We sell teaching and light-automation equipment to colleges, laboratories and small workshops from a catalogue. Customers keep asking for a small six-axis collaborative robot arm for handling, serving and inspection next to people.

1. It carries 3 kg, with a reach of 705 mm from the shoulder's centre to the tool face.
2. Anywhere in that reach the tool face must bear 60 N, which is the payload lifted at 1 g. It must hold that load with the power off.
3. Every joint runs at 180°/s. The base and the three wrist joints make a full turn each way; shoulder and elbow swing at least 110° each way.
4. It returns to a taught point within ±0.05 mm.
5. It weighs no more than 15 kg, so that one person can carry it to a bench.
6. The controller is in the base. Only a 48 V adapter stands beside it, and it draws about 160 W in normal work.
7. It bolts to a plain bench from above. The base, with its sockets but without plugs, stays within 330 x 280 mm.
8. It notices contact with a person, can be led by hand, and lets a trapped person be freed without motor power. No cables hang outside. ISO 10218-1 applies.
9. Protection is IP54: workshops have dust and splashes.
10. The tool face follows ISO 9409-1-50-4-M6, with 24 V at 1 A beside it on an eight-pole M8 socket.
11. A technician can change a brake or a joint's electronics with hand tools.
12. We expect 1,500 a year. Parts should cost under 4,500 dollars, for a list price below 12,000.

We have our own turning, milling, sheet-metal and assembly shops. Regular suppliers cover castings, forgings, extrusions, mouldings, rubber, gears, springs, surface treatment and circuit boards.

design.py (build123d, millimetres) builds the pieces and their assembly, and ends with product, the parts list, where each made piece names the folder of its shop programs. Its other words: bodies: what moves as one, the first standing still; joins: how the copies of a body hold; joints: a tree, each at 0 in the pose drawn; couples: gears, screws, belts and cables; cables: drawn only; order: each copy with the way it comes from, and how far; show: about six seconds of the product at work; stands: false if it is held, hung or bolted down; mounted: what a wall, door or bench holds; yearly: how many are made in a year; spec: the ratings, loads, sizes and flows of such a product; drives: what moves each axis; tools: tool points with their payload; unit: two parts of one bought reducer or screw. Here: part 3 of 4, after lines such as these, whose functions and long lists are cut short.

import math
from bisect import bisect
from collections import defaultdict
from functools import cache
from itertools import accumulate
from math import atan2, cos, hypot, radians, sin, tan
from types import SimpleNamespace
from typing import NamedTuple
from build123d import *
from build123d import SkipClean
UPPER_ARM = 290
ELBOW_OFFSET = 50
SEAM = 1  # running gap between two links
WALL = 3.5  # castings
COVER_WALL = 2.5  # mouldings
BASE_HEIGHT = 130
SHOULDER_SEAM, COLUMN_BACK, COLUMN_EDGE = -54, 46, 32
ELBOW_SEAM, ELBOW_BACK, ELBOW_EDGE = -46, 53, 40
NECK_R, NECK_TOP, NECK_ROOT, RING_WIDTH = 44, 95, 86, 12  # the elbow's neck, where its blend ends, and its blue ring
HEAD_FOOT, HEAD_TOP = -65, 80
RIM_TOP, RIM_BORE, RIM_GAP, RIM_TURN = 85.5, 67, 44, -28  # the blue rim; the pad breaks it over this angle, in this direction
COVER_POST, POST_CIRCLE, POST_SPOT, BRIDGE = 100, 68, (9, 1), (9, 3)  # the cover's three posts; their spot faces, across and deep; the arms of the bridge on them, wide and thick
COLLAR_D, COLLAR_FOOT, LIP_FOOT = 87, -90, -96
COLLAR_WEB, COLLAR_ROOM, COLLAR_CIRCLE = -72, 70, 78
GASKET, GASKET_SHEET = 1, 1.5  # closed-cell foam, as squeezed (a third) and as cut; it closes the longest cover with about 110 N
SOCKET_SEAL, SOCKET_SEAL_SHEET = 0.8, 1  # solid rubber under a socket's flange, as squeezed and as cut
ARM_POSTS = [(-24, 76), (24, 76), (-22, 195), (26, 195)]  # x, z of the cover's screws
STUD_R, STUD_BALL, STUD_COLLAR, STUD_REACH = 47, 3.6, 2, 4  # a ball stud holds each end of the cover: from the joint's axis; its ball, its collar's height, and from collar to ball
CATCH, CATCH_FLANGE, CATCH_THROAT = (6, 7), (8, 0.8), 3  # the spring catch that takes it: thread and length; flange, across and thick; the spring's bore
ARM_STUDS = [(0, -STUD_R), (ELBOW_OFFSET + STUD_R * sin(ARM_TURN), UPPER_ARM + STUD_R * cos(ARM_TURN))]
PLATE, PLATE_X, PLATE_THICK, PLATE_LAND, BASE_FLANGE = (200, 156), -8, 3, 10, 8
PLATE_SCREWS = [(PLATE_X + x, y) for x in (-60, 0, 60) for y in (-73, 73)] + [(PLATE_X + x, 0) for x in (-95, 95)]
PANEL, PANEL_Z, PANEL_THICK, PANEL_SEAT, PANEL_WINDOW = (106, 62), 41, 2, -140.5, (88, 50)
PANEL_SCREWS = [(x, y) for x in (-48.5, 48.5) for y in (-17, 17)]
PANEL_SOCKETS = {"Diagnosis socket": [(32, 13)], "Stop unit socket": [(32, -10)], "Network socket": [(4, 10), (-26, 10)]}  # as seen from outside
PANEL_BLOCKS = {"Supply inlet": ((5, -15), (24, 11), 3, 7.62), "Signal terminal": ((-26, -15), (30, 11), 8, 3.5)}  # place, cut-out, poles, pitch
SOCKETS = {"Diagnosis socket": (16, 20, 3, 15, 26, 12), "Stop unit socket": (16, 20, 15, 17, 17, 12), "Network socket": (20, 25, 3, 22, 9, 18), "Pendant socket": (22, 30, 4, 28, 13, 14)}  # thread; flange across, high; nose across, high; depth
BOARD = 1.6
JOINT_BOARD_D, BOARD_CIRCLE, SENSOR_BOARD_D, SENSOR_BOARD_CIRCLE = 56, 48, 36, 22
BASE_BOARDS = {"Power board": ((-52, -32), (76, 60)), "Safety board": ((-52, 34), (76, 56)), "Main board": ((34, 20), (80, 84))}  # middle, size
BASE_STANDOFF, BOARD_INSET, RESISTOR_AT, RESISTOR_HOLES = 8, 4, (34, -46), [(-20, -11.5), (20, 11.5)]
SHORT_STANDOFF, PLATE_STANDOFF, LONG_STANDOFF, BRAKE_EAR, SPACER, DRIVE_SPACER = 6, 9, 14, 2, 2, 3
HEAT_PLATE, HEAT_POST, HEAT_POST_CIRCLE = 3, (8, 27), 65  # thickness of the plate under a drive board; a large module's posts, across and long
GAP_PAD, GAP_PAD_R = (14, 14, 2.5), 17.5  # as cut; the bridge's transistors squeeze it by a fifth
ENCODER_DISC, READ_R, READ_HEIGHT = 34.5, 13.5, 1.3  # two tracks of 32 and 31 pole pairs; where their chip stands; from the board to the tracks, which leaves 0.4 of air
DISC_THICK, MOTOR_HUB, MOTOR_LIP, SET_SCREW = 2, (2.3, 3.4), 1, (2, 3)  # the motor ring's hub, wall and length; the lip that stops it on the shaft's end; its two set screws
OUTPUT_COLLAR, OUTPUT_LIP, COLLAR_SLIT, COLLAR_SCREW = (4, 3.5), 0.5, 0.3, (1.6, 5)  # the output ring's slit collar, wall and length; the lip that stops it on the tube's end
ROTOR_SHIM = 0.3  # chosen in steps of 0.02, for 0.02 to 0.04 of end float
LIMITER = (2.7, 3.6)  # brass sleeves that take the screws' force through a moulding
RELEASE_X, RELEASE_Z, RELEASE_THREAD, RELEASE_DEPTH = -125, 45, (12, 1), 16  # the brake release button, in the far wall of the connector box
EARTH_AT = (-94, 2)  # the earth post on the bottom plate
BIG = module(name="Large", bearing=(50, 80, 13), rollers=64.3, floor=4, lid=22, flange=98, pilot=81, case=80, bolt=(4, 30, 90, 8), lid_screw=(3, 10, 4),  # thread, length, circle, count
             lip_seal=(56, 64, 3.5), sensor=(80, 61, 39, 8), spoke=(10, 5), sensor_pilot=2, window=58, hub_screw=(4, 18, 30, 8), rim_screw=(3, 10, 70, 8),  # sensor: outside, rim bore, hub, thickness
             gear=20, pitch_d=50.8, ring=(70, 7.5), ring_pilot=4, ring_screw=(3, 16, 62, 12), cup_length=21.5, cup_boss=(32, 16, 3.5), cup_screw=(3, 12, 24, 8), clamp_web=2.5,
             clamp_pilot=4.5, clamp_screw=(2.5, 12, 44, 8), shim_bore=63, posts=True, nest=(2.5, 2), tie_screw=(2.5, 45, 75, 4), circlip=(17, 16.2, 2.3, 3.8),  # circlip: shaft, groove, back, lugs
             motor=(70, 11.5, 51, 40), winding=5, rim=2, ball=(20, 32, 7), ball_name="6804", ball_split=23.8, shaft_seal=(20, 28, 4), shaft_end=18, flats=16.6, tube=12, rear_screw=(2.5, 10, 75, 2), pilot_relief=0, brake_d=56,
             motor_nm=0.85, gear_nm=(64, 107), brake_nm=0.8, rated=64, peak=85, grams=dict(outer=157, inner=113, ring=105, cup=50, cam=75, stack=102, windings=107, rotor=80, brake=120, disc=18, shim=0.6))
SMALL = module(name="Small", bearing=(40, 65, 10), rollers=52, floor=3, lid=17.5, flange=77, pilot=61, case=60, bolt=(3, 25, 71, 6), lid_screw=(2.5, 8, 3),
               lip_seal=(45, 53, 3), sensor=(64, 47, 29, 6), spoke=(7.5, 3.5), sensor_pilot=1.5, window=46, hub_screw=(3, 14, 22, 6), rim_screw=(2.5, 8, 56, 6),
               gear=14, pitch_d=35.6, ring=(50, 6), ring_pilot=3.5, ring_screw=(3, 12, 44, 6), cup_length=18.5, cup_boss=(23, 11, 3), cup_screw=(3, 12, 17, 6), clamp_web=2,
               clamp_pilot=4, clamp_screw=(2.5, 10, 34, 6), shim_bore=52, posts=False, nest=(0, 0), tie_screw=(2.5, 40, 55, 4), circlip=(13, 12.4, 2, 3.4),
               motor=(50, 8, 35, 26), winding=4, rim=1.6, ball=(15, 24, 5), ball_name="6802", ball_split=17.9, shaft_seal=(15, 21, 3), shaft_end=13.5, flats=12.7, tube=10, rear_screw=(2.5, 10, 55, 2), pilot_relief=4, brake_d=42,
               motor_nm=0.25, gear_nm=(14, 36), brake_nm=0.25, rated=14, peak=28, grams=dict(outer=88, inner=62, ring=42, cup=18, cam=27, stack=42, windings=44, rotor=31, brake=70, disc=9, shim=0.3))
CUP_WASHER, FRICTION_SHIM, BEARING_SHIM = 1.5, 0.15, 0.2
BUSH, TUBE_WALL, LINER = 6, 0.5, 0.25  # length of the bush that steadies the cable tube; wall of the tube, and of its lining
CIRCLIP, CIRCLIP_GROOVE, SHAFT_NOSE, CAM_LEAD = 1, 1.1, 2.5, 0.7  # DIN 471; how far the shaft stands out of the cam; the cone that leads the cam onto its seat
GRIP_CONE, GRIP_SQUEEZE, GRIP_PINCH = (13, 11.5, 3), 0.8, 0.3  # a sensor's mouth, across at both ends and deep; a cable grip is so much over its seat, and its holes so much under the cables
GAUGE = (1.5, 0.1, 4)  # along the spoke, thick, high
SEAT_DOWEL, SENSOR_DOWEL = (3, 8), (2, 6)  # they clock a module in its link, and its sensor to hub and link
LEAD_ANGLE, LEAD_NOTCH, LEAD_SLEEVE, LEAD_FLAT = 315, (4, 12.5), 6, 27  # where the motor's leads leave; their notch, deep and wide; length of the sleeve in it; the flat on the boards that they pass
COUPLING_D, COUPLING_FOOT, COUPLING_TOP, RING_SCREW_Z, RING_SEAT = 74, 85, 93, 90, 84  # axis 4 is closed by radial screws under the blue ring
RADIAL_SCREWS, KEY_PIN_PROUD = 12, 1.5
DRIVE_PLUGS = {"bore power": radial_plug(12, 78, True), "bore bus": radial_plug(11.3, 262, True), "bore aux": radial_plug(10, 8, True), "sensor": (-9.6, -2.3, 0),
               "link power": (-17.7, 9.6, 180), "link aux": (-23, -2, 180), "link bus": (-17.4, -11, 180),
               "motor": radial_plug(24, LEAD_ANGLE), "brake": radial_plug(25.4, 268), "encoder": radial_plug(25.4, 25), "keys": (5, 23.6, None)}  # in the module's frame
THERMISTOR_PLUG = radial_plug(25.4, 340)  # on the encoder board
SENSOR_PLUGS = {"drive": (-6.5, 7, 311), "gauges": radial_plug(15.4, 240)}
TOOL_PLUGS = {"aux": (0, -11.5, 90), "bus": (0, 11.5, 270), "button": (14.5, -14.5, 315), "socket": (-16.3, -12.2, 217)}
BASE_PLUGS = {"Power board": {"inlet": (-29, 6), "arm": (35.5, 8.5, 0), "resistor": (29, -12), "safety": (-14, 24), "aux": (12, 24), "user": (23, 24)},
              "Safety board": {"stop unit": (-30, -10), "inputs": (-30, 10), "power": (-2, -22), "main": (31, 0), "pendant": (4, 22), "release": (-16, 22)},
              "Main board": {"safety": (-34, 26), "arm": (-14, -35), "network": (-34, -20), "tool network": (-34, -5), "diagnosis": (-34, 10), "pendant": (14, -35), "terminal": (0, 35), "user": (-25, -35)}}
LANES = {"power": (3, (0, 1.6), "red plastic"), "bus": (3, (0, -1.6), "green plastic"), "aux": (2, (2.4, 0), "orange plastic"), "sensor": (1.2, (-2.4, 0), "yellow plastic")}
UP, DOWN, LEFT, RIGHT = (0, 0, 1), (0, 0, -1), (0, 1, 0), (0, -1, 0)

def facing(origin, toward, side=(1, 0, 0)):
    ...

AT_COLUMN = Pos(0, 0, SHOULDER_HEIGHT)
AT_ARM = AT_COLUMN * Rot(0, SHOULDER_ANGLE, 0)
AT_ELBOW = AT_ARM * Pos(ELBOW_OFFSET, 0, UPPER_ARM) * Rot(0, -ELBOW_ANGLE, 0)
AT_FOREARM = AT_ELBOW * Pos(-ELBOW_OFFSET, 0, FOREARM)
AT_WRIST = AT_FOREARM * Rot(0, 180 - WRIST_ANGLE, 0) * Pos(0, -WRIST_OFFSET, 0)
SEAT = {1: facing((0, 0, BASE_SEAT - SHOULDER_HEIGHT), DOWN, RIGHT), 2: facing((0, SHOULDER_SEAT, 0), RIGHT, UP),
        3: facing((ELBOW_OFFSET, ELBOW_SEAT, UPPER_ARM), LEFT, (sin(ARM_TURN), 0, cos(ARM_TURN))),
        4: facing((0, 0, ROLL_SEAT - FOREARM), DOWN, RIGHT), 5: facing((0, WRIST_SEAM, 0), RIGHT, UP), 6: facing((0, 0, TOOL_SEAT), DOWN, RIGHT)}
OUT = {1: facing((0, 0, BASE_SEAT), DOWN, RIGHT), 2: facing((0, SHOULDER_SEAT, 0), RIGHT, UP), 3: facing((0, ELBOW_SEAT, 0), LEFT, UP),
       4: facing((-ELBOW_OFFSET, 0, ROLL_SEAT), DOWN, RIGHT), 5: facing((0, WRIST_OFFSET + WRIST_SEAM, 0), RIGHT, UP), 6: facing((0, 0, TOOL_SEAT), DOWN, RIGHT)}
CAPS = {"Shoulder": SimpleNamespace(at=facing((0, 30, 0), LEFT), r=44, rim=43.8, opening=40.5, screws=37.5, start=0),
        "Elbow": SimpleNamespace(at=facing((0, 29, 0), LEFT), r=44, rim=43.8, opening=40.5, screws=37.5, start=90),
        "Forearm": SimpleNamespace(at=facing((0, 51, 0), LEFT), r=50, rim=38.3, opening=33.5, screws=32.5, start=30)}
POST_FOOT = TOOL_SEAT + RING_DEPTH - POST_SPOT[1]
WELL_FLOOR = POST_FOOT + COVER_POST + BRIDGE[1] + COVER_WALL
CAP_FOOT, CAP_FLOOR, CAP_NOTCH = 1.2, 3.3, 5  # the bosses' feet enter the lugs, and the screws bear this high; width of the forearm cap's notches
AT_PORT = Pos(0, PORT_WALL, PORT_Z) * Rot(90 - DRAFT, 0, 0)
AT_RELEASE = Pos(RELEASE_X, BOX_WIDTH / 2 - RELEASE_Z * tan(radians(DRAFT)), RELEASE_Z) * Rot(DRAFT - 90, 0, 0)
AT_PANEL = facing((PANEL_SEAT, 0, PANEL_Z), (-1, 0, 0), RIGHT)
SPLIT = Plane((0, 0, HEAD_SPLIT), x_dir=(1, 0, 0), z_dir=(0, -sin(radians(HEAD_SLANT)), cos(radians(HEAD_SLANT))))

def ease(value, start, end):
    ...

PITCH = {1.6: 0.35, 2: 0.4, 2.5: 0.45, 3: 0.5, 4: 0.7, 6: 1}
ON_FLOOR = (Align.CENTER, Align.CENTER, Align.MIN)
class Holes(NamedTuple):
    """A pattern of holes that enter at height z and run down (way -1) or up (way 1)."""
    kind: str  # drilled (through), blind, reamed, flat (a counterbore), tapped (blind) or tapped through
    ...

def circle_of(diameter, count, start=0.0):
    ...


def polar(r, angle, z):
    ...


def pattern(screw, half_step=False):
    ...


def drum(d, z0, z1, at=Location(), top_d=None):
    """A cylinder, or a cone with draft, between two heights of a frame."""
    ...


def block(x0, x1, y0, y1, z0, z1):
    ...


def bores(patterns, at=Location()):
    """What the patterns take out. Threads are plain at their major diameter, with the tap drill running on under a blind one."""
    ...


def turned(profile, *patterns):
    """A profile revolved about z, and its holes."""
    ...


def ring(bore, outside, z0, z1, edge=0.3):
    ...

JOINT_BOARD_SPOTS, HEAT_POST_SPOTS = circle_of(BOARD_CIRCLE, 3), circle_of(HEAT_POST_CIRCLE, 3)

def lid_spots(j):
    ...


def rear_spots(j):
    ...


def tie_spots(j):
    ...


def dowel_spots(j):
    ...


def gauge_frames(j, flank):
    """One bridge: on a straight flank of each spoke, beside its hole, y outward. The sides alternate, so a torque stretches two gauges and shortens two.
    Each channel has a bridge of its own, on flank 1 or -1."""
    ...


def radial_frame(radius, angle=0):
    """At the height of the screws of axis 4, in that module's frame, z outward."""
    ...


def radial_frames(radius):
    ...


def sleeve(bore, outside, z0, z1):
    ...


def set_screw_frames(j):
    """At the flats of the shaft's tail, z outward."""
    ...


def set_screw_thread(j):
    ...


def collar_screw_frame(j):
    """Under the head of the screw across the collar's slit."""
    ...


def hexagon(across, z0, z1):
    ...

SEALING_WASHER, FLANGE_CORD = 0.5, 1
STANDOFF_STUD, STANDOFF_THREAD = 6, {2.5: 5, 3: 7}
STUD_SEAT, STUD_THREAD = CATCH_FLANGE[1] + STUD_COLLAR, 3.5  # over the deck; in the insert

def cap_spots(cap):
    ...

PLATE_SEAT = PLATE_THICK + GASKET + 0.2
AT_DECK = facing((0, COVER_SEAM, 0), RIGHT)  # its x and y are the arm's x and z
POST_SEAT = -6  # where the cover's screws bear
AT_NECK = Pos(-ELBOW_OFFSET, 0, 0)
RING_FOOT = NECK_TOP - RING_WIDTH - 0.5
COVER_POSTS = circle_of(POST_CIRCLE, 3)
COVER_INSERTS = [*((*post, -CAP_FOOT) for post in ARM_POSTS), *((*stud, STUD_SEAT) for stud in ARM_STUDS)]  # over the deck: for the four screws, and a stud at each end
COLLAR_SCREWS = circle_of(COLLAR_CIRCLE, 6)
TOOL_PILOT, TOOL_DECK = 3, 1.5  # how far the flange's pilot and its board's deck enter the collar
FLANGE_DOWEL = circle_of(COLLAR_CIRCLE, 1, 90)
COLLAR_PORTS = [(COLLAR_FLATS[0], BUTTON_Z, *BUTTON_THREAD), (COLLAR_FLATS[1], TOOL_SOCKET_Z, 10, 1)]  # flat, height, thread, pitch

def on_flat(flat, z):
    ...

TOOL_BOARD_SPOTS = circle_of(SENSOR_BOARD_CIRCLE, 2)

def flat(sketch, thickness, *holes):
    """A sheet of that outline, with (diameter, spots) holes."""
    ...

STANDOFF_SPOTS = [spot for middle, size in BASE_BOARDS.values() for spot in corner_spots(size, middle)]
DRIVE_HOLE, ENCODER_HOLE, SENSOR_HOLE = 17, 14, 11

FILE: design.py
def make_socket(name):
    """A round panel socket: flange and nose in front, threaded body behind."""
    thread, flange, high, nose, proud, depth = SOCKETS[name]
    with BuildPart() as socket:
        add(turned([(0, -depth), (thread / 2, -depth, 0.5), (thread / 2, 0), (flange / 2, 0), (flange / 2, high, 0.5), (nose / 2, high), (nose / 2, proud, 0.7), (nose / 2 - 1.8, proud), (nose / 2 - 1.8, proud - 2), (0, proud - 2)]))
        if name == "Network socket":
            add(block(-6, 6, -4.5, 4.5, -6, proud).fuse(block(-2, 2, -7, 0, -6, proud)), mode=Mode.SUBTRACT)  # RJ45
        else:
            add(bores([Holes("drilled", 1.2, circle_of(nose / 2.4, 4 if name == "Diagnosis socket" else 6), proud - 2, 6)]), mode=Mode.SUBTRACT)
        if name == "Pendant socket":
            add(block(-6, 6, 13, 20, 0, proud - 1))  # lug for the flap
    return socket.part


def make_socket_seal(thread):
    flange = min(size[1] for size in SOCKETS.values() if size[0] == thread)
    return sleeve(thread, flange, 0, SOCKET_SEAL_SHEET)


def make_port_flap():
    """The pendant socket's sealing cap, with its hinge strap above and its finger tab below."""
    _, flange, _, _, proud, _ = SOCKETS["Pendant socket"]
    with BuildPart() as flap:
        add(turned([(0, proud), (flange / 2, proud), (flange / 2 + 0.5, proud + 1), (flange / 2 + 0.5, proud + 6, 1), (0, proud + 6)]))
        add([block(-6, 6, 13, 20, proud, proud + 4), block(-6, 6, 15.5, 20, proud - 1, proud), block(-4.5, 4.5, -18.5, -13, proud + 1.5, proud + 4.5)])
    return flap.part


def make_socket_nut(thread):
    with BuildPart() as nut:
        add(hexagon(thread + 3, -3, 0))
        add(drum(thread, -3, 0), mode=Mode.SUBTRACT)
    return nut.part


BLOCK_FLANGE = 1.8


def make_block_seal(name):
    wide, high = PANEL_BLOCKS[name][1]
    return flat(Rectangle(wide + 2 * BLOCK_FLANGE, high + 2 * BLOCK_FLANGE) - RectangleRounded(wide - 0.2, high - 0.2, 0.8), SOCKET_SEAL_SHEET)


def make_panel_block(name):
    """A pluggable terminal with sealed pins; it snaps into the panel and squeezes its seal."""
    _, (wide, high), poles, pitch = PANEL_BLOCKS[name]
    with BuildPart() as terminal:
        with BuildSketch():
            RectangleRounded(wide - 0.2, high - 0.2, 0.8)
        extrude(amount=-13)
        add(block(-wide / 2 - BLOCK_FLANGE, wide / 2 + BLOCK_FLANGE, -high / 2 - BLOCK_FLANGE, high / 2 + BLOCK_FLANGE, 0, 2.5))
        with BuildSketch(Plane.YZ):  # barbs
            for side in (-1, 1):
                Polygon(*[(side * (high / 2 + y), z - PANEL_THICK - SOCKET_SEAL) for y, z in ((-0.3, 0), (0.6, 0), (-0.3, -3.5))][::-side], align=None)
        extrude(amount=3, both=True)
        with Locations((0, 0, 2.5)):
            with GridLocations(pitch, 1, poles, 1):
                Box(pitch - 1, high - 4, 14, mode=Mode.SUBTRACT)
    return terminal.part


# Two split rubber grips hold the ends of the span that twists in each bore, so no plug feels it. Both are drawn as sold.
# Their seats close them by a fifth of their section, about 1 MPa on the cables: 10 N of grip on a trunk, against a twist of a few N mm.
def cable_grip(outline, nose, funnel):
    """Straight, tight holes from the nose, and one funnel at the far end, in which the cables begin their bends."""
    top = outline[-1][1]
    with BuildPart() as grip:
        add(turned([(0, nose), *outline, (0, top)]))
        add([drum(d - GRIP_PINCH, nose, top, Pos(*lane)) for d, lane, _ in LANES.values()], mode=Mode.SUBTRACT)
        add(drum(SENSOR_HOLE - 4, funnel, top, top_d=SENSOR_HOLE - 1.5), mode=Mode.SUBTRACT)
    return grip.part


def make_cable_grip():
    """A wedge: the sensor board's two screws drive it into the cone in the sensor's mouth."""
    (mouth, throat, deep), collar, top = GRIP_CONE, (SENSOR_HOLE - 0.2) / 2, SHORT_STANDOFF + BOARD
    wide, narrow = (mouth + GRIP_SQUEEZE) / 2, (throat + GRIP_SQUEEZE) / 2
    return cable_grip([(narrow, 0.3 - deep, 0.5), (wide, 0), (wide, SHORT_STANDOFF), (collar, SHORT_STANDOFF), (collar, top)], 0.3 - deep, SHORT_STANDOFF - 0.5)


def make_plate_grip():
    """It is pushed from behind into the heat plate, until its barb snaps out in front."""
    waist, lip = (SENSOR_HOLE + GRIP_SQUEEZE) / 2, SENSOR_HOLE / 2 + 1.1
    return cable_grip([(SENSOR_HOLE / 2 - 0.3, -1), (waist + 0.4, -0.2), (waist + 0.4, 0), (waist, 0), (waist, HEAT_PLATE), (lip, HEAT_PLATE), (lip, HEAT_PLATE + 0.8, 0.4)], -1, HEAT_PLATE - 0.5)


EARTH_TAG, EARTH_BARREL = 0.8, (4.8, 7)  # thickness; the barrel's distance from the screw, and its height


def make_earth_tag():
    with BuildPart() as tag:
        with BuildSketch():
            Circle(2.8)
            with Locations((0, EARTH_BARREL[0] / 2)):
                Rectangle(3.2, EARTH_BARREL[0])
            Circle(1.6, mode=Mode.SUBTRACT)
        extrude(amount=EARTH_TAG)
        with Locations((0, EARTH_BARREL[0])):
            Cylinder(1.5, EARTH_BARREL[1], align=ON_FLOOR)
    return tag.part


def make_clinch_standoff():
    return turned([(1.5, 0), (2.1, 0), (2.1, BASE_STANDOFF), (1.5, BASE_STANDOFF)])


def make_spacer(length):
    return ring(2.7, 5, 0, length, 0.1)


def make_braking_resistor():
    with BuildPart() as resistor:
        add(block(-25, 25, -8, 8, 0, 15))
        chamfer(resistor.edges().filter_by(Axis.X).group_by(Axis.Z)[-1], 3)
        with Locations(*RESISTOR_HOLES):
            Box(10, 8, 2, align=ON_FLOOR)
            Cylinder(1.7, 2, align=ON_FLOOR, mode=Mode.SUBTRACT)
        add(drum(2, -32, 32, facing((0, 0, 8), (1, 0, 0), UP)))  # terminals
    return resistor.part


# ---------------------------------------------------------------- Where every copy stands, and the order in which it gets there
PLACES, BODIES, JOINS = defaultdict(list), defaultdict(list), []
LINKS = {"base": Location(), "column": AT_COLUMN, "upper arm": AT_ARM, "elbow": AT_ELBOW, "forearm": AT_FOREARM, "wrist": AT_WRIST, "tool": AT_WRIST}
OVER = Rot(180, 0, 0)


def copies(name, body, *places):
    """Sets copies of a piece on a body, and gives their names."""
    names = [f"{name}-{len(PLACES[name]) + k + 1}" for k in range(len(places))]
    PLACES[name] += places
    BODIES[body] += names
    return names


def joined(names, to, how):
    JOINS.extend([name, to[0], how] for name in names)
    return names


def over(frame, spots, z, turn=Location()):
    return [frame * Pos(x, y, z) * turn for x, y in spots]


def screws(size, body, places):
    return copies(f"Screw M{size[0]}x{size[1]}", body, *places)


def dowel(size, piece, body, frame, spots, z):
    """Pressed into the piece, with half of it standing out of the face at z."""
    return joined(copies(f"Dowel {size[0]}x{size[1]}", body, *over(frame, spots, z - size[1] / 2)), piece, "press")


def point(frame, *xyz):
    return [round(c, 3) for c in (frame * Pos(*xyz)).position]


def way(frame, along=UP):
    return [round(c, 5) for c in (frame * Pos(along)).position - frame.position]


def put(names, frame=None, travel=0):
    """One step. The copies come in along the frame's z from so far above it (negative: from below)."""
    return {"put": names, "from": way(frame, UP if travel > 0 else DOWN), "travel": abs(travel)} if frame else {"put": names}


def group(name, steps, frame, travel):
    return [{"group": name, "steps": steps}, put([f"@{name}"], frame, travel)]


class Joint:
    """One of the six modules, between the link that houses it and the link that its output holds."""

    def __init__(self, number, size, housing, output):
        self.name, self.j, self.housing, self.output, self.rotor = f"axis {number}", size, housing, output, f"rotor {number}"
        self.at, self.out = LINKS[housing] * SEAT[number], LINKS[output] * OUT[number]
        self.parts = {}

    def part(self, name, body, z=0, turn=Location()):
        frame = self.out if body == self.output else self.at
        self.parts[name] = copies(f"{self.j.name} {name}", body, frame * Pos(0, 0, z) * turn)
        return self.parts[name]

    def ball_bearing(self, z, shaft):
        """It is pressed on by its inner ring; its outer ring is a push fit."""
        return joined(self.part("bearing inner ring", self.rotor, z), shaft, "press") + self.part("bearing outer ring", self.housing, z)

    def gear(self):
        """The round cup is meshed with the rigid ring first, in full view, with no cam in it."""
        j, at, fixed, part = self.j, self.at, self.housing, self.part
        housing, retainer = part("gear housing", fixed), part("bearing retainer", fixed)
        lid = [put(retainer), put(joined(part("lip seal", fixed, j.lid - 0.8 - j.lip_seal[2]), retainer, "press"), at, -10)]
        return [put(housing), put(dowel(SEAT_DOWEL, housing, fixed, at, dowel_spots(j).seat, 0), at, -8), *group(f"{self.name} output", self.output_group(), at, 110),
                put(part("bearing shim", fixed), at, 20), *group(f"{self.name} lid", lid, at, 15), put(screws(j.lid_screw, fixed, over(at, lid_spots(j), j.lid)), at, 20),
                put(part("rigid ring", fixed), at, -70), put(screws(j.ring_screw, fixed, over(at, pattern(j.ring_screw), j.ring_back, OVER)), at, -25)]

    def motor(self):
        """The cam is pressed on with the shaft's bare tail standing on the anvil, so no press fit passes through a bearing's balls.
        It enters the cup last, with the shaft turning slowly. The ties are tightened crosswise while it turns, so it centres itself in the mesh within the pilot's play."""
        j, at, fixed, rotor, part = self.j, self.at, self.housing, self.rotor, self.part
        housing, shaft, flange = part("motor housing", fixed), part("rotor shaft", rotor), part("rear flange", fixed)
        spindle = [put(shaft), put(joined(part("magnet rotor", rotor), shaft, "glue"), at, 45), put(joined(part("tube bush", rotor), shaft, "glue"), at, 12),
                   put(self.ball_bearing(j.front_ball, shaft), at, 30), put(self.ball_bearing(j.rear_ball, shaft), at, -30)]
        steps = [put(housing), put(joined(part("shaft seal", fixed, j.seal_floor + j.shaft_seal[2], OVER), housing, "press"), at, 20),
                 put(joined(part("stator", fixed), housing, "glue") + part("windings", fixed), at, -30), *group(f"{self.name} rotor", spindle, at, -50), put(part("rotor shim", fixed), at, -25),
                 put(joined(flange, housing, "press"), at, -30), put(screws(j.rear_screw, fixed, over(at, rear_spots(j), j.tail, OVER)), at, -25),
                 put(joined(copies("Lead sleeve", fixed, at * Rot(0, 0, LEAD_ANGLE) * Pos(j.notch_r, 0, j.tail + 0.1)), flange, "glue"), at, -10),
                 put(joined(part("wave generator", rotor), shaft, "press"), at, 20), put(joined(part("circlip", rotor), shaft, "snap"), at, 10)]
        return [*group(f"{self.name} motor", steps, at, -80), put(screws(j.tie_screw, fixed, over(at, tie_spots(j), j.tail, OVER)), at, -50)]

    def output_group(self):
        j, out, body, part = self.j, self.out, self.output, self.part
        hub, washer = part("output hub", body), j.cup_face - j.cup_boss[2] - CUP_WASHER
        return [put(hub), put(part("roller inner ring", body) + part("roller outer ring", self.housing), out, -20), put(part("bearing clamp", body), out, -15),
                put(screws(j.clamp_screw, body, over(out, pattern(j.clamp_screw), j.nose + j.clamp_screw[0] + 0.2, OVER)), out, -15), put(part("friction shim", body), out, -10), put(part("flexspline", body), out, -15),
                put(part("cup washer", body, washer), out, -35), put(screws(j.cup_screw, body, over(out, pattern(j.cup_screw), washer, OVER)), out, -45), put(joined(part("cable tube", body), hub, "glue"), out, -55),
                put(joined(part("tube liner", body), self.parts["cable tube"], "glue"), out, 120)]

    def brake_and_encoders(self):
        """All of it comes off again with a hex key, and frees brake, motor and gear."""
        j, at, out, fixed, part = self.j, self.at, self.out, self.housing, self.part
        heads, tips = over(at, JOINT_BOARD_SPOTS, j.encoder - BOARD, OVER), [at * frame * Pos(0, 0, SET_SCREW[1]) for frame in set_screw_frames(j)]
        return [put(part("brake", fixed) + part("brake disc", self.rotor), at, -25), put(copies("Long standoff", fixed, *over(at, JOINT_BOARD_SPOTS, j.tail - BRAKE_EAR, OVER)), at, -25),
                put(part("motor encoder ring", self.rotor), at, -20), *(put(copies("Set screw", self.rotor, tip), tip, 15) for tip in tips), put(copies("Encoder board", fixed, at * Pos(0, 0, j.encoder - BOARD)), at, -15),
                put(screws((2.5, 5), fixed, heads) if j.posts else copies("Plate standoff", fixed, *heads), at, -15), put(joined(part("output encoder ring", self.output), self.parts["cable tube"], "clamp"), at, -15),
                put(screws(COLLAR_SCREW, self.output, [out * collar_screw_frame(j)]), out * collar_screw_frame(j), 20)]

    def drive(self):
        j, at, fixed, back = self.j, self.at, self.housing, self.j.plate - HEAT_PLATE
        plate = self.part("heat plate", fixed, back)
        fitted = [put(plate), put(joined(copies("Plate grip", fixed, at * Pos(0, 0, j.plate) * OVER), plate, "press"), at, -8),
                  put(joined(copies("Gap pad", fixed, at * Rot(0, 0, LEAD_ANGLE) * Pos(GAP_PAD_R, 0, back) * OVER), plate, "glue"), at, -8)]
        steps = group(f"{self.name} heat plate", fitted, at, -15)
        if j.posts:
            steps = [put(copies("Heat post", fixed, *over(at, HEAT_POST_SPOTS, j.plate)), at, -30), *steps, put(screws((3, 35), fixed, over(at, HEAT_POST_SPOTS, back, OVER)), at, -40)]
        return [*steps, put(copies("Drive spacer", fixed, *over(at, JOINT_BOARD_SPOTS, j.driver)), at, -10), put(copies("Drive board", fixed, at * Pos(0, 0, j.driver) * OVER), at, -10),
                put(screws((2.5, 8 if j.posts else 12), fixed, over(at, JOINT_BOARD_SPOTS, j.driver - BOARD, OVER)), at, -20)]

    def module_into_link(self):
        """The module is built and run in on the bench, then pushed into its seat and screwed down through its flange."""
        j, at, fixed = self.j, self.at, self.housing
        steps = [*self.gear(), *self.motor(), *self.brake_and_encoders(), *self.drive()]
        return [*group(f"{self.name} module", steps, at, 150), put(screws(j.bolt, fixed, over(at, pattern(j.bolt), j.lid)), at, 60)]

    def sensor_into_link(self):
        j, out, sensor, spots = self.j, self.out, self.part("torque sensor", self.output), dowel_spots(self.j)
        pinned = [put(sensor), put(dowel(SENSOR_DOWEL, sensor, self.output, out, spots.hub, j.boss), out, -8), put(dowel(SENSOR_DOWEL, sensor, self.output, out, spots.rim, j.face), out, 8),
                  put(joined(copies("Strain gauge", self.output, *(out * at for flank in (1, -1) for at in gauge_frames(j, flank))), sensor, "glue"), out, 10), put(self.part("sensor shim", self.output), out, -8)]
        return [*group(f"{self.name} sensor", pinned, out, -50), put(screws(j.rim_screw, self.output, over(out, pattern(j.rim_screw, True), j.face - j.sensor[3] + j.rim_screw[0] + 0.2, OVER)), out, -55)]

    def close(self, reach):
        """From inside the next link: the sensor's hub is screwed to the output, and its board is screwed down on the cable grip."""
        j, out, body, spots = self.j, self.out, self.output, circle_of(SENSOR_BOARD_CIRCLE, 2)
        return [put(screws(j.hub_screw, body, over(out, pattern(j.hub_screw, True), j.face)), out, reach), put(copies("Short standoff", body, *over(out, spots, j.face, Rot(0, 0, 30))), out, reach),
                put(joined(copies("Cable grip", body, out * Pos(0, 0, j.face)), self.parts["torque sensor"], "press"), out, reach),
                put(copies("Sensor board", body, out * Pos(0, 0, j.face + SHORT_STANDOFF)), out, reach), put(screws((2.5, 5), body, over(out, spots, j.face + SHORT_STANDOFF + BOARD)), out, reach)]


# The modules of axes 1 and 4 hang output down in the link above, as the low base and the short elbow leave no room
AXES = J1, J2, J3, J4, J5, J6 = (Joint(1, BIG, "column", "base"), Joint(2, BIG, "column", "upper arm"), Joint(3, BIG, "upper arm", "elbow"),
                                 Joint(4, SMALL, "forearm", "elbow"), Joint(5, SMALL, "forearm", "wrist"), Joint(6, SMALL, "wrist", "tool"))
SEAM_SEALS = {"Base": (120, 126), "Large": (101, 107), "Small": (79, 83.6), "Collar": (83.6, 79)}  # heel and tip; the collar's lip points inward, to run inside the flats
ORIGIN, IN_GAP, UNDER_FLANGE = Location(), Pos(0, 0, (GASKET - GASKET_SHEET) / 2), Pos(0, 0, (SOCKET_SEAL - SOCKET_SEAL_SHEET) / 2)


def seam_seal(name, link, body, at):
    return put(joined(copies(f"{name} seam seal", body, at), link, "glue"), at, 35)


def cap_steps(name, body):
    cap = CAPS[name]
    at = LINKS[body] * cap.at
    shell = copies(f"{name} cap", body, LINKS[body])
    lined = [put(shell), put(joined(copies("Cap limiter", body, *over(at, cap_spots(cap), -CAP_FOOT)), shell, "press"), at, -8)]
    return [put(copies("Forearm gasket" if name == "Forearm" else "Cap gasket", body, at * IN_GAP * Rot(0, 0, cap.start)), at, 30), *group(f"{name} cap with limiters", lined, at, 30), put(screws((2.5, 10), body, over(at, cap_spots(cap), CAP_FLOOR)), at, 35)]


def base_steps():
    base = copies("Base", "base", ORIGIN)
    return [put(base), seam_seal("Base", base, "base", Pos(0, 0, BASE_HEIGHT)), *J1.sensor_into_link()]


def arm_steps():
    column, arm, elbow, forearm, wrist = (copies(name, body, LINKS[body]) for name, body in (("Column", "column"), ("Upper arm", "upper arm"), ("Elbow housing", "elbow"), ("Forearm", "forearm"), ("Wrist housing", "wrist")))
    radial, coupling, key = [J4.out * at for at in radial_frames(RING_SEAT / 2)], copies("Roll coupling", "elbow", J4.out), J4.out * radial_frame(COUPLING_D / 2)
    keyed = [put(coupling), put(dowel(SEAT_DOWEL, coupling, "elbow", key, [(0, 0)], KEY_PIN_PROUD - SEAT_DOWEL[1] / 2), key, 12)]
    return [*group("column", [put(column), *J1.module_into_link(), *J2.module_into_link(), seam_seal("Large", column, "column", AT_COLUMN * facing((0, SHOULDER_SEAM, 0), RIGHT))], J1.at, -40), *J1.close(160),
            *group("upper arm", [put(arm), *J2.sensor_into_link(), *J3.module_into_link(), seam_seal("Large", arm, "upper arm", AT_ARM * facing((ELBOW_OFFSET, ELBOW_SEAM - SEAM, UPPER_ARM), LEFT))], J2.at, 60), *J2.close(40),
            *group("elbow", [put(elbow), *J3.sensor_into_link(), seam_seal("Small", elbow, "elbow", AT_ELBOW * AT_NECK * Pos(0, 0, NECK_TOP))], J3.at, 70), *J3.close(70),
            *group("forearm", [put(forearm), *J4.module_into_link(), *J5.module_into_link(), seam_seal("Small", forearm, "forearm", J5.at),
                               *group("roll coupling", [*keyed, *J4.sensor_into_link()], J4.at, 20), *J4.close(35)], J4.at, -30),
            *(put(copies("Sunk screw M3x10", "elbow", at), at, 20) for at in radial),
            {"put": copies("Blue ring", "elbow", AT_ELBOW * AT_NECK * Pos(0, 0, RING_FOOT)), "in_place": "opened"},
            *group("wrist", [put(wrist), *J5.sensor_into_link()], J5.at, 40), *J5.close(120), *J6.module_into_link(), seam_seal("Collar", wrist, "wrist", AT_WRIST * facing((0, 0, HEAD_FOOT), DOWN))]


AT_TOOL_BOARD = AT_WRIST * Pos(0, 0, COLLAR_FOOT + TOOL_DECK + SPACER)
AT_BUTTON, AT_TOOL_SOCKET = (AT_WRIST * on_flat(flat, z) for flat, z, *_ in COLLAR_PORTS)


def tool_steps():
    at = AT_WRIST
    collar = [put(copies("Collar", "tool", at)), *J6.sensor_into_link(), put(copies("Drag button", "tool", AT_BUTTON), AT_BUTTON, 20), put(copies("Tool socket", "tool", AT_TOOL_SOCKET), AT_TOOL_SOCKET, 20)]
    plate = copies("Tool flange", "tool", at)
    flange = [put(plate), put(dowel(SENSOR_DOWEL, plate, "tool", at, FLANGE_DOWEL, COLLAR_FOOT), at, 8), put(copies("Flange seal", "tool", at * Pos(0, 0, COLLAR_FOOT + 0.4 * FLANGE_CORD)), at, 10),
              put(copies("Spacer", "tool", *over(AT_TOOL_BOARD, TOOL_BOARD_SPOTS, -SPACER)), at, 10), put(copies("Tool board", "tool", AT_TOOL_BOARD), at, 10),
              put(screws((2.5, 8), "tool", over(AT_TOOL_BOARD, TOOL_BOARD_SPOTS, BOARD)), at, 15)]
    return [*group("collar", collar, at, -25), *J6.close(45), *group("tool flange", flange, at, -20), put(screws((3, 8), "tool", over(at, COLLAR_SCREWS, LIP_FOOT + 3.2, OVER)), at, -25)]


AT_KEY_BOARD = AT_WRIST * Pos(0, 0, WELL_FLOOR)


def cover_steps():
    at, deck, split = AT_WRIST, AT_ARM * AT_DECK, AT_WRIST * SPLIT.location
    cover, head = copies("Upper arm cover", "upper arm", AT_ARM), copies("Wrist cover", "wrist", at)
    rim = copies("Blue rim", "wrist", at * Rot(0, 0, RIM_TURN))
    inserts = joined(copies("Insert", "upper arm", *(deck * Pos(*place) * OVER for place in COVER_INSERTS)), cover, "press")
    catches, studs = copies("Spring catch", "upper arm", *over(deck, ARM_STUDS, 0)), copies("Ball stud", "upper arm", *over(deck, ARM_STUDS, STUD_SEAT))
    JOINS.extend([stud, catch, "snap"] for stud, catch in zip(studs, catches))
    gasket = joined(copies("Wrist gasket", "wrist", split * IN_GAP), ["Wrist housing-1"], "glue")  # self-adhesive, so it stays on the slope
    lined = [put(head), put(joined(copies("Cover limiter", "wrist", *over(at, JOINT_BOARD_SPOTS, WELL_FLOOR - COVER_WALL)), head, "press"), at, 8)]
    return [*cap_steps("Shoulder", "column"), *cap_steps("Elbow", "elbow"), *cap_steps("Forearm", "forearm"),
            put(catches, deck, 40), put(copies("Arm gasket", "upper arm", deck * IN_GAP), deck, 40), *group("arm cover", [put(cover), put(inserts, deck, -10), put(studs, deck, -15)], deck, 50),
            put(copies("Sealing washer", "upper arm", *over(deck, ARM_POSTS, POST_SEAT, OVER)), deck, -50), put(screws((3, 10), "upper arm", over(deck, ARM_POSTS, POST_SEAT - SEALING_WASHER, OVER)), deck, -50),
            put(copies("Cover post", "wrist", *over(at, COVER_POSTS, POST_FOOT)), at, 110), put(copies("Cover bridge", "wrist", at * Pos(0, 0, POST_FOOT + COVER_POST)), at, 15),
            put(copies("Sunk screw M3x8", "wrist", *over(at, COVER_POSTS, WELL_FLOOR - COVER_WALL)), at, 15), put(gasket, at, 110), *group("wrist cover", lined, at, 110),
            put(copies("Key board", "wrist", AT_KEY_BOARD), at, 20), put(screws((2.5, 8), "wrist", over(at, JOINT_BOARD_SPOTS, WELL_FLOOR + BOARD)), at, 25),
            put(joined(rim, head, "glue"), at, 15), put(joined(copies("Key pad", "wrist", at * Rot(0, 0, RIM_TURN)), rim, "snap"), at, 15)]


AT_PLATE = Pos(0, 0, PLATE_SEAT - GASKET - PLATE_THICK)
AT_RESISTOR = AT_PLATE * Pos(*RESISTOR_AT, PLATE_THICK)
AT_BOARDS = {name: AT_PLATE * Pos(*middle, BASE_STANDOFF) for name, (middle, _) in BASE_BOARDS.items()}
AT_EARTH, AT_PENDANT = AT_PLATE * Pos(*EARTH_AT, BASE_STANDOFF), AT_PORT * Pos(0, 0, SOCKET_SEAL)
PANEL_FACE = GASKET + PANEL_THICK
SOCKET_FACE = PANEL_FACE + SOCKET_SEAL


def controller_steps():
    plate, panel = copies("Bottom plate", "base", AT_PLATE), copies("Connector panel", "base", AT_PANEL * Pos(0, 0, GASKET))
    boards = [put(plate), put(joined(copies("Clinch standoff", "base", *over(AT_PLATE, [*STANDOFF_SPOTS, EARTH_AT], 0)), plate, "press"), ORIGIN, -12), put([copies(name, "base", at)[0] for name, at in AT_BOARDS.items()], ORIGIN, 15),
              put(screws((3, 6), "base", over(AT_PLATE, STANDOFF_SPOTS, BASE_STANDOFF + BOARD)), ORIGIN, 15), put(copies("Braking resistor", "base", AT_RESISTOR), ORIGIN, 20),
              put(copies("Earth tag", "base", AT_EARTH), ORIGIN, 15), put(screws((3, 6), "base", [AT_EARTH * Pos(0, 0, EARTH_TAG)]), ORIGIN, 15),
              put(screws((3, 5), "base", over(AT_RESISTOR, RESISTOR_HOLES, 2)), ORIGIN, 25), put(copies("Plate gasket", "base", AT_PLATE * Pos(0, 0, PLATE_THICK) * IN_GAP), ORIGIN, 30)]
    seals = [copy for name, spots in PANEL_SOCKETS.items() for copy in copies(f"Socket seal M{SOCKETS[name][0]}", "base", *over(AT_PANEL, spots, PANEL_FACE, UNDER_FLANGE))]
    seals += [copies(f"{name} seal", "base", AT_PANEL * Pos(*place, PANEL_FACE) * UNDER_FLANGE)[0] for name, (place, *_) in PANEL_BLOCKS.items()]
    sockets = [put(panel), put(seals, AT_PANEL, 10), put([copy for name, spots in PANEL_SOCKETS.items() for copy in copies(name, "base", *over(AT_PANEL, spots, SOCKET_FACE))], AT_PANEL, 25),
               put([copy for name, spots in PANEL_SOCKETS.items() for copy in copies(f"Socket nut M{SOCKETS[name][0]}", "base", *over(AT_PANEL, spots, GASKET))], AT_PANEL, -25),
               put([joined(copies(name, "base", AT_PANEL * Pos(*place, SOCKET_FACE)), panel, "snap")[0] for name, (place, *_) in PANEL_BLOCKS.items()], AT_PANEL, 20)]
    return [put(copies("Socket seal M22", "base", AT_PORT * UNDER_FLANGE), AT_PORT, 25), put(copies("Pendant socket", "base", AT_PENDANT) + copies("Port flap", "base", AT_PENDANT), AT_PORT, 40),
            {"put": copies("Socket nut M22", "base", AT_PORT * Pos(0, 0, -WALL)), "path": [[55 * c for c in way(AT_PORT, DOWN)], [0, 0, -60]]}, put(copies("Release button", "base", AT_RELEASE), AT_RELEASE, 20),
            put(copies("Panel gasket", "base", AT_PANEL * IN_GAP), AT_PANEL, 15), *group("panel", sockets, AT_PANEL, 30), put(screws((3, 8), "base", over(AT_PANEL, PANEL_SCREWS, PANEL_FACE)), AT_PANEL, 15),
            *group("controller", boards, ORIGIN, -30), put(copies("Sunk screw M3x8", "base", *over(AT_PLATE, PLATE_SCREWS, 0, OVER)), ORIGIN, -15)]


# Screws that pass a moulding have a dry nylon patch, as liquid threadlocker cracks PC-ABS. Every other thread goes in with threadlocker, which also seals it.
# The faces on which the rigid ring and the motor housing seat take flange sealant, and each gear its grease.
ORDER = [*base_steps(), *arm_steps(), *tool_steps(), *controller_steps(), *cover_steps()]


# ---------------------------------------------------------------- Cables
# Each is a bundle of loose, fine-stranded FEP cores with a latching plug at either end, drawn as one round cable without the slack that lets a module be drawn out
# An end that is threaded through a bore has plugs of 7 at most across: there the red trunk's two pairs have one each.
# The trunks of axes 1 and 4 are plugged into their drives on the bench and have such plugs at both ends, so they pass the sensor and its board as the links are joined.
# At the drive, the yellow lead and the keys' lead have JST GH plugs, so neither changes places with the bus's Pico-Clasp. The yellow one is threaded by its other end.
TRUNK, WIRING, MOTOR_CORE, SIGNAL, GAUGE_LEAD = 3, 2.2, 1.3, 1.2, 0.6
PLUG_HEIGHT, UPRIGHT_PLUG = 2, 9  # of a cable over its board
BUTTON_TAGS = 2.5  # the tags of the release button's two contacts, from its axis
LAY = 180  # the cores are gripped with so much twist each way, as slack
BEND, LEAD_RUN = 3.1, 3.9  # radius of a bend, in diameters; from a plug at a board's rim to its lead's corner


def on(body, frame, *corners):
    return [(body, (frame * Pos(*corner)).position) for corner in corners]


def cable(d, finish, corners):
    """Straight runs between (body, corner), and bends."""
    through = [(*corners[0], corners[1][1] - corners[0][1])]
    for (_, before), (body, corner), (_, after) in zip(corners, corners[1:], corners[2:]):
        coming, going = (corner - before).normalized(), (after - corner).normalized()
        lead = BEND * d * tan(radians(coming.get_angle(going)) / 2)
        bend = [(body, corner - coming * lead, coming), (body, corner + going * lead, going)] if lead > 1 else [(body, corner, coming + going)]
        through += bend[(bend[0][1] - through[-1][1]).dot(coming) < 0:]  # one bend may run straight into the next
    through.append((*corners[-1], corners[-1][1] - corners[-2][1]))
    return {"d": d, "finish": finish, "through": [[body, [round(c, 2) for c in at], [round(c, 3) for c in heading.normalized()]] for body, at, heading in through]}

def out_of(plug, z, run):
    """A side-entry plug's mouth, and the corner so far in front of it."""
    x, y, angle = plug
    return (x, y, z), (x + run * cos(radians(angle)), y + run * sin(radians(angle)), z)


def plug_level(axis):
    return axis.j.driver - BOARD - PLUG_HEIGHT


def mouth(axis, name):
    return *DRIVE_PLUGS[name][:2], plug_level(axis)


def in_bore(axis, kind):
    """From grip to grip. The cores are wound half a turn and back again, which leaves them more than the spare length that a full turn of the joint takes up."""
    (x, y), start, end = LANES[kind][1], axis.j.tube_tail + 3, axis.j.face - GRIP_CONE[2] - 4
    wound = lambda z, toward: [tuple((Rot(0, 0, LAY * ease(k, 0, 5)) * Pos(x, y, z + (toward - z) * k / 12)).position) for k in range(6)]
    return [*on(axis.housing, axis.at, *wound(start, end)), *on(axis.output, axis.out, *wound(end, start)[::-1])]


def through_bore(axis, kind, plug=None):
    """From the drive board's inner plug."""
    return [*on(axis.housing, axis.at, mouth(axis, plug or f"bore {kind}"), (*LANES[kind][1], plug_level(axis))), *in_bore(axis, kind)]


def to_link(axis, kind, reach=None):
    """From the drive board's outer plug to a corner so far from the axis; with no reach, as near as it bends, inside the module's pilot."""
    x, y, z = mouth(axis, f"link {kind}")
    return on(axis.housing, axis.at, (x, y, z), (-reach if reach else x - (BEND + 0.05) * LANES[kind][0], y, z))


def hung(axis, kind, reach=None):
    """The ways into and out of a module that hangs output down. The bus must enter each drive by its outer plug, so here its two cables cross behind the board."""
    if kind != "bus":
        return through_bore(axis, kind), to_link(axis, kind, reach)
    level, (_, y, _), (d, lane, _) = plug_level(axis), DRIVE_PLUGS["link bus"], LANES[kind]
    loop = on(axis.housing, axis.at, (DRIVE_PLUGS["link bus"][0] - (BEND + 0.05) * d, y, level - 19), (*lane, level - 19))
    return [*to_link(axis, kind), *loop, *in_bore(axis, kind)], on(axis.housing, axis.at, *out_of(DRIVE_PLUGS["bore bus"], level, 6.5), (12, 0, level - 17))


def base_plug(board, name, height, pole=(0, 0)):
    """An upright plug, or one that faces sideways, and the corner at that height over the board."""
    x, y, *angle = BASE_PLUGS[board][name]
    start = out_of((x, y, *angle), BOARD + PLUG_HEIGHT, (BEND + 0.05) * TRUNK) if angle else [(x + pole[0], y + pole[1], BOARD + UPRIGHT_PLUG)]
    return on("base", AT_BOARDS[board], *start, (*start[-1][:2], height))


def trunks(kind, board, plug, height):
    (d, lane, finish), wide = LANES[kind], DRIVE_PLUGS[f"link {kind}"][1]
    (into_1, out_of_1), (into_4, out_of_4) = hung(J1, kind, 31), hung(J4, kind)
    spans = [[*into_1, *on("base", J1.out, (*lane, 75)), *base_plug(board, plug, height)[::-1]],
             [*out_of_1, *on("column", AT_COLUMN, (-wide, 11, -34)), *to_link(J2, kind, 33.5)[::-1]],
             [*through_bore(J2, kind), *on("upper arm", J2.out, (*lane, 49), (30, wide, 49)), *on("upper arm", AT_ARM, (-wide, -118, 190)), *to_link(J3, kind, 62)[::-1]],
             [*through_bore(J3, kind), *on("elbow", J3.out, (*lane, 47.5)), *on("elbow", AT_ELBOW, (-31, 17.5 + wide / 3, 44)), *on("elbow", J4.out, (*lane, 52)), *into_4[::-1]],
             [*out_of_4, *to_link(J5, kind, 44)[::-1]],
             [*through_bore(J5, kind), *on("wrist", J5.out, (*lane, 43)), *to_link(J6, kind, 31.5)[::-1]]]
    if kind in TOOL_PLUGS:
        spans.append([*through_bore(J6, kind), *on("tool", AT_TOOL_BOARD, (-lane[1], -lane[0], BOARD + PLUG_HEIGHT), (*TOOL_PLUGS[kind][:2], BOARD + PLUG_HEIGHT))])
    return [cable(d, finish, span) for span in spans]


def gauge_leads(j, plug_height, flank):
    """From the sensor board to one bridge's first gauge, and on round the hub from gauge to gauge."""
    tabs = [tuple((at * Pos(0, GAUGE[1] + GAUGE_LEAD / 2, 1)).position) for at in gauge_frames(j, flank)]
    r, above = hypot(*tabs[0][:2]) + 0.5 - flank / 2, j.face + 2 + flank / 2
    over_tab, (x, y, angle) = [(x, y, above) for x, y, _ in tabs], SENSOR_PLUGS["gauges"]
    poles = (x - 2 * flank * sin(radians(angle)), y + 2 * flank * cos(radians(angle)), angle)
    first = [*out_of(poles, plug_height, 5), polar(r, 218 + 4 * flank, above), over_tab[0], tabs[0]]
    return [first, *([tabs[k], over_tab[k], polar(r, 150 - 90 * k, above), polar(r, 120 - 90 * k, above), over_tab[k + 1], tabs[k + 1]] for k in range(3))]


def motor_leads(axis):
    """Two cores of 0.33 mm2 to each phase, side by side, and beside them the pair from the winding's thermistor. All stay inside the small pilot bore."""
    j, level, frame, edge = axis.j, plug_level(axis), axis.at * Rot(0, 0, LEAD_ANGLE), max(axis.j.notch_r, LEAD_FLAT + 1.5)
    notch = lambda k: on(axis.housing, frame, (j.notch_r, 1.4 * (k - 3), j.rear + 1), (j.notch_r, 1.4 * (k - 3), j.tail - 2))
    cores = [[*notch(k), *on(axis.housing, frame, (edge, 2 * k - 5, j.encoder + 3), (edge, 2 * k - 5, level), (hypot(*DRIVE_PLUGS["motor"][:2]), 2 * k - 5, level))] for k in range(6)]
    plug, corner = out_of(THERMISTOR_PLUG, j.encoder - BOARD - PLUG_HEIGHT, LEAD_RUN)
    return [*(cable(MOTOR_CORE, "black plastic", core) for core in cores), cable(SIGNAL, "white plastic", [*notch(6), *on(axis.housing, axis.at, (*corner[:2], j.encoder + 3), corner, plug)])]


def module_leads(axis):
    j, body, at, level, (d, lane, finish) = axis.j, axis.housing, axis.at, plug_level(axis), LANES["sensor"]
    top, (plug, corner) = j.face + SHORT_STANDOFF + BOARD + PLUG_HEIGHT, out_of(DRIVE_PLUGS["brake"], level, LEAD_RUN)
    brake = [polar(j.brake_d / 2, DRIVE_PLUGS["brake"][2], j.tail - 6), (*corner[:2], j.tail - 10), corner, plug]
    encoder = [*out_of(DRIVE_PLUGS["encoder"], j.encoder - BOARD - PLUG_HEIGHT, LEAD_RUN), *out_of(DRIVE_PLUGS["encoder"], level, LEAD_RUN)[::-1]]
    sensor = [*through_bore(axis, "sensor", "sensor"), *on(axis.output, axis.out, (*lane, top), (*SENSOR_PLUGS["drive"][:2], top))]
    return [*motor_leads(axis), cable(SIGNAL, "blue plastic", on(body, at, *brake)), cable(SIGNAL, "grey plastic", on(body, at, *encoder)),
            cable(d, finish, sensor), *(cable(GAUGE_LEAD, "white plastic", on(axis.output, axis.out, *lead)) for flank in (1, -1) for lead in gauge_leads(j, top, flank))]


def behind_panel(spot, depth, run=14):
    return on("base", AT_PANEL, (*spot, SOCKET_FACE - depth), (*spot, SOCKET_FACE - depth - run))


def base_wiring():
    socket = {name: [behind_panel(spot, SOCKETS[name][5]) for spot in spots] for name, spots in PANEL_SOCKETS.items()}
    inlet, terminal = PANEL_BLOCKS["Supply inlet"][0], PANEL_BLOCKS["Signal terminal"][0]
    runs = [(TRUNK, "red plastic", behind_panel(inlet, 13, 8), base_plug("Power board", "inlet", 29)), (WIRING, "grey plastic", socket["Stop unit socket"][0], base_plug("Safety board", "stop unit", 36)),
            (WIRING, "grey plastic", behind_panel((terminal[0] - 7, terminal[1]), 13), base_plug("Safety board", "inputs", 26)), (WIRING, "grey plastic", behind_panel((terminal[0] + 3, terminal[1]), 13), base_plug("Main board", "terminal", 40)),
            (TRUNK, "green plastic", socket["Network socket"][0], base_plug("Main board", "network", 43)), (TRUNK, "green plastic", socket["Network socket"][1], base_plug("Main board", "tool network", 47)),
            (TRUNK, "green plastic", socket["Diagnosis socket"][0], base_plug("Main board", "diagnosis", 52)),
            (TRUNK, "grey plastic", on("base", AT_PENDANT, (0, 0, -SOCKETS["Pendant socket"][5]), (0, 0, -30)), base_plug("Main board", "pendant", 32)),
            (WIRING, "yellow plastic", on("base", AT_PENDANT, (-4, 0, -SOCKETS["Pendant socket"][5]), (-4, 0, -24), (-30, 27, -50)), base_plug("Safety board", "pendant", 56)),
            *((SIGNAL, "blue plastic", on("base", AT_RELEASE, (BUTTON_TAGS * side, 0, -RELEASE_DEPTH), (BUTTON_TAGS * side, 0, -RELEASE_DEPTH - 8 + 2 * side)), base_plug("Safety board", "release", 33 + side, (2 * side, 0))) for side in (-1, 1)),
            (WIRING, "orange plastic", base_plug("Power board", "user", 24), base_plug("Main board", "user", 24)),
            (WIRING, "grey plastic", base_plug("Power board", "safety", 19), base_plug("Safety board", "power", 19)), (WIRING, "grey plastic", base_plug("Safety board", "main", 19), base_plug("Main board", "safety", 19)),
            (WIRING, "white plastic", on("base", AT_RESISTOR, (-32, 0, 8), (-40, 0, 8), (-40, 0, 27)), base_plug("Power board", "resistor", 19, (0, -2.5))),
            (WIRING, "white plastic", on("base", AT_RESISTOR, (32, 0, 8), (40, 0, 8), (40, 0, 31)), base_plug("Power board", "resistor", 23, (0, 2.5))),
            (WIRING, "green plastic", behind_panel((inlet[0] - PANEL_BLOCKS["Supply inlet"][3], inlet[1]), 13, 8), on("base", AT_EARTH, (0, *EARTH_BARREL), (0, EARTH_BARREL[0], 17.5)))]
    return [cable(d, finish, start + end[::-1]) for d, finish, start, end in runs]


def head_wiring():
    level, keys = BOARD + PLUG_HEIGHT, DRIVE_PLUGS["keys"][:2]
    return [cable(SIGNAL, "grey plastic", [*on("wrist", J6.at, (*keys, SMALL.driver - BOARD - 7.3), (*keys, SMALL.driver - 13)), *on("wrist", AT_KEY_BOARD, (0, 0, -12), (0, 0, -6))]),
            cable(SIGNAL, "grey plastic", [*on("tool", AT_TOOL_BOARD, *out_of(TOOL_PLUGS["button"], level, 7)), *on("tool", AT_BUTTON, (0, 3, -12.6))]),
            cable(SIGNAL, "black plastic", [*on("tool", AT_TOOL_BOARD, *out_of(TOOL_PLUGS["socket"], level, 3)), *on("tool", AT_TOOL_SOCKET, (0, 0, -12))])]


# ---------------------------------------------------------------- The list of pieces
WHITE, ANODISED, STEEL = "#f4f4f2 paint", "aluminium", "steel"


def made(names, material, finish):
    return {name: {"folder": name.lower().replace(" ", "_"), "material": material, "finish": finish} for name in names}


def bought(name, material, grams, finish=None, threads=()):
    return {"bought": name, "material": material, "grams": grams, "finish": finish or material, **({"threads": list(threads)} if threads else {})}


def thread(male, d, pitch, start, end):
    return {"male": male, "d": d, "pitch": pitch, "from": [0, 0, start], "to": [0, 0, end]}


def standoff(length, grams, d=2.5, material="stainless steel"):
    return bought(f"hexagon standoff M{d} x {length}, male and female", material, grams, threads=[thread(True, d, PITCH[d], 0, -STANDOFF_STUD), thread(False, d, PITCH[d], length, length - STANDOFF_THREAD[d])])


def module_pieces(j):
    grams, sizes = j.grams, lambda size: "x".join(map(str, size))
    gear, motor = f"strain wave reducer, high-torque component set, size {j.gear}, 100:1, {j.gear_nm[0]} N m mean, {j.gear_nm[1]} peak", f"frameless motor {sizes(j.motor[:2])}, 48 V, {j.motor_nm} N m, with thermistor"
    rollers, brake = f"crossed roller bearing {sizes(j.bearing)}", f"spring-applied brake 48 V 6 W, {j.brake_nm} N m"
    nonius = f"absolute magnetic encoder ring {ENCODER_DISC}, axial nonius, 32/31 pole pairs"
    tapped = lambda d, at, start, end: {"male": False, "d": d, "pitch": PITCH[d], "from": point(at, 0, 0, start), "to": point(at, 0, 0, end)}
    set_threads = [tapped(SET_SCREW[0], at, set_screw_thread(j), 0) for at in set_screw_frames(j)]
    collar_thread = tapped(COLLAR_SCREW[0], collar_screw_frame(j), -collar_screw_frame(j).position.Y - COLLAR_SLIT, -COLLAR_SCREW[1] - 1)
    parts = {"roller outer ring": bought(rollers, STEEL, grams["outer"]), "roller inner ring": bought(rollers, STEEL, grams["inner"]),
             "bearing outer ring": {"bought": f"BEARING {j.ball_name}"}, "bearing inner ring": {"bought": f"BEARING {j.ball_name}"},
             "rigid ring": bought(gear, STEEL, grams["ring"]), "flexspline": bought(gear, STEEL, grams["cup"]), "wave generator": bought(gear, STEEL, grams["cam"]),
             "stator": bought(motor, STEEL, grams["stack"]), "windings": bought(motor, "copper", grams["windings"]), "magnet rotor": bought(motor, STEEL, grams["rotor"], "nickel"),
             "brake": bought(brake, STEEL, grams["brake"], "blackened steel"), "brake disc": bought(brake, STEEL, grams["disc"]),
             "motor encoder ring": bought(f"{nonius}, set screw hub {j.shaft_end}", STEEL, 15, "blackened steel", set_threads),
             "output encoder ring": bought(f"{nonius}, clamp hub {j.tube}", STEEL, 18, "blackened steel", [collar_thread]),
             "circlip": bought(f"retaining ring for shafts, DIN 471 {j.circlip[0]}x{CIRCLIP}", "spring steel", round(0.045 * j.circlip[0], 1), "blackened spring steel"),
             "rotor shim": bought(f"shim ring {j.ball[1] - 4}x{j.ball[1]}x{ROTOR_SHIM}", STEEL, 0.4), "sensor shim": bought(f"diamond-coated friction shim {j.tube + 1}x{j.sensor[2]}", STEEL, 1.7 * grams["shim"], "nickel"),
             "bearing shim": bought(f"shim ring DIN 988 {j.shim_bore}x{j.bearing[1]}x{BEARING_SHIM}", STEEL, 2.5), "friction shim": bought(f"diamond-coated friction shim for cup size {j.gear}", STEEL, grams["shim"], "nickel"),
             "tube bush": bought(f"thin-wall plain bush {j.tube}x{j.tube + 1}x{BUSH}, self-lubricating", "PA6", 0.1, "dark grey plastic"), "tube liner": bought(f"nylon sleeving {j.tube - 2 * TUBE_WALL:g}x{LINER}", "PA6", 1, "white plastic"),
             "lip seal": bought(f"lip seal {sizes(j.lip_seal)} FKM", "rubber FKM", 3, "black rubber"), "shaft seal": bought(f"lip seal {sizes(j.shaft_seal)} FKM", "rubber FKM", 1.5, "black rubber")}
    kinds = lambda *names: [f"{j.name} {name}" for name in names]
    return {**made(kinds("gear housing", "bearing retainer", "motor housing", "rear flange"), "aluminium 6061-T6", ANODISED), **made(kinds("output hub", "bearing clamp", "torque sensor"), "aluminium 7075-T6", ANODISED),
            **made(kinds("rotor shaft"), "steel C45", STEEL), **made(kinds("cup washer", "cable tube"), "stainless steel 304", "stainless steel"),
            **made(kinds("heat plate"), "aluminium 5052-H32", ANODISED), **{f"{j.name} {name}": part for name, part in parts.items()}}


def socket(name, rating, grams, finish):
    size = SOCKETS[name]
    return bought(rating, "brass", grams, finish, [thread(True, size[0], 1.5, 0, -size[5])])


SCREW_SIZES = sorted({tuple(float(n) for n in name[7:].split("x")) for name in PLACES if name.startswith("Screw M")})
PENDANT = "pendant socket M22, 12 poles, with a sealing flap that bridges its stop contacts"
PIECES = {**made(["Base", "Column", "Upper arm", "Elbow housing", "Forearm", "Wrist housing"], "aluminium A356", WHITE),
          **made(["Shoulder cap", "Elbow cap", "Forearm cap", "Upper arm cover", "Wrist cover"], "PC-ABS", "#f4f4f2 plastic"),
          **made(["Key pad"], "TPU", "#f4f4f2 plastic"), **made(["Blue rim"], "PC", "#a9d3f2 plastic"), **made(["Blue ring"], "silicone", "#a9d3f2 plastic"),
          **made(["Collar", "Tool flange", "Roll coupling"], "aluminium 6061-T6", ANODISED), **made(["Bottom plate", "Connector panel", "Cover bridge"], "aluminium 5052-H32", ANODISED),
          **made(["Plate gasket", "Panel gasket", "Cap gasket", "Forearm gasket", "Arm gasket", "Wrist gasket"], "foam", "light grey rubber"),
          **made(["Drive board", "Encoder board", "Sensor board", "Tool board", "Key board", *BASE_BOARDS], "FR4", "green plastic"),
          **module_pieces(BIG), **module_pieces(SMALL),
          **{f"Screw M{d:g}x{length:g}": {"bought": f"ISO4762 M{d:g}x{length:g}"} for d, length in SCREW_SIZES}, **{f"Sunk screw M3x{length}": {"bought": f"ISO10642 M3x{length}"} for length in (8, 10)},
          **{f"Dowel {d}x{length}": {"bought": f"ISO2338 {d}x{length}"} for d, length in (SEAT_DOWEL, SENSOR_DOWEL)}, "Insert": {"bought": "INSERT M3x4"}, "Clinch standoff": {"bought": f"STANDOFF M3x{BASE_STANDOFF}"}, "Spacer": bought(f"spacer 2.7x5x{SPACER}", "brass", 0.2),
          "Short standoff": standoff(SHORT_STANDOFF, 0.9), "Plate standoff": standoff(PLATE_STANDOFF, 1.4), "Long standoff": standoff(LONG_STANDOFF, 2), "Cover post": standoff(COVER_POST, 7, 3, "aluminium"),
          "Drive spacer": bought(f"spacer 2.7x5x{DRIVE_SPACER}", "brass", 0.3), "Heat post": bought(f"spacer 3.2x{HEAT_POST[0]}x{HEAT_POST[1]}", "aluminium", 3),
          "Set screw": {"bought": "ISO4026 M{}x{}".format(*SET_SCREW)}, "Ball stud": bought(f"ball stud M3, ball {STUD_BALL}", "stainless steel", 0.9, threads=[thread(True, 3, PITCH[3], 0, STUD_THREAD)]),
          "Spring catch": bought(f"screw-in spring catch M{CATCH[0]} for a ball stud {STUD_BALL}, 45 N", "stainless steel", 1.2, threads=[thread(True, CATCH[0], PITCH[CATCH[0]], 0, -CATCH[1])]),
          "Gap pad": bought("thermal gap pad {}x{}x{}, 3 W/mK, one side adhesive".format(*GAP_PAD), "silicone", 1.4, "light grey rubber"),
          **{f"{name} limiter": bought(f"knurled compression limiter {LIMITER[0]}x{LIMITER[1]}x{length}", "brass", round(0.04 * length, 2)) for name, length in (("Cap", CAP_FOOT + CAP_FLOOR), ("Cover", COVER_WALL))},
          **{f"{name} seam seal": bought(f"V-seal {min(size)}x{max(size)} NBR, lip {'outward' if size[1] > size[0] else 'inward'}", "rubber NBR", 1, "grey rubber") for name, size in SEAM_SEALS.items()},
          **{f"Socket seal M{d}": bought(f"flat seal for M{d}, EPDM", "rubber EPDM", 0.2, "black rubber") for d in (16, 20, 22)},
          **{f"{name} seal": bought(f"flat seal for a cut-out {size[0]}x{size[1]}, EPDM", "rubber EPDM", 0.2, "black rubber") for name, (_, size, *_) in PANEL_BLOCKS.items()},
          "Flange seal": {"bought": f"ORING {COLLAR_ROOM}x{FLANGE_CORD}"}, "Sealing washer": bought(f"nylon sealing washer 3.2x6x{SEALING_WASHER}", "PA6", 0.02, "white plastic"),
          "Cable grip": bought(f"split conical gland insert {GRIP_CONE[0]}, four cables", "rubber", 1.3, "black rubber"),
          "Plate grip": bought(f"split strain relief grommet for a {SENSOR_HOLE} mm hole in {HEAT_PLATE} mm, four cables", "rubber", 0.5, "black rubber"),
          "Earth tag": bought("ring terminal M3, upright barrel", "copper", 0.6, "tin"),
          "Lead sleeve": bought(f"oval silicone grommet sleeve {LEAD_NOTCH[0]}x{LEAD_NOTCH[1]}x{LEAD_SLEEVE}", "silicone", 0.2, "black rubber"), "Strain gauge": bought("foil strain gauge 350 ohm, 1 mm grid", "polyimide", 0.001, "#b5762a plastic"),
          "Diagnosis socket": socket("Diagnosis socket", "panel socket M12 D-coded, 4 poles, with cap", 22, "nickel"), "Stop unit socket": socket("Stop unit socket", "panel socket M16, 12 poles", 24, "nickel"),
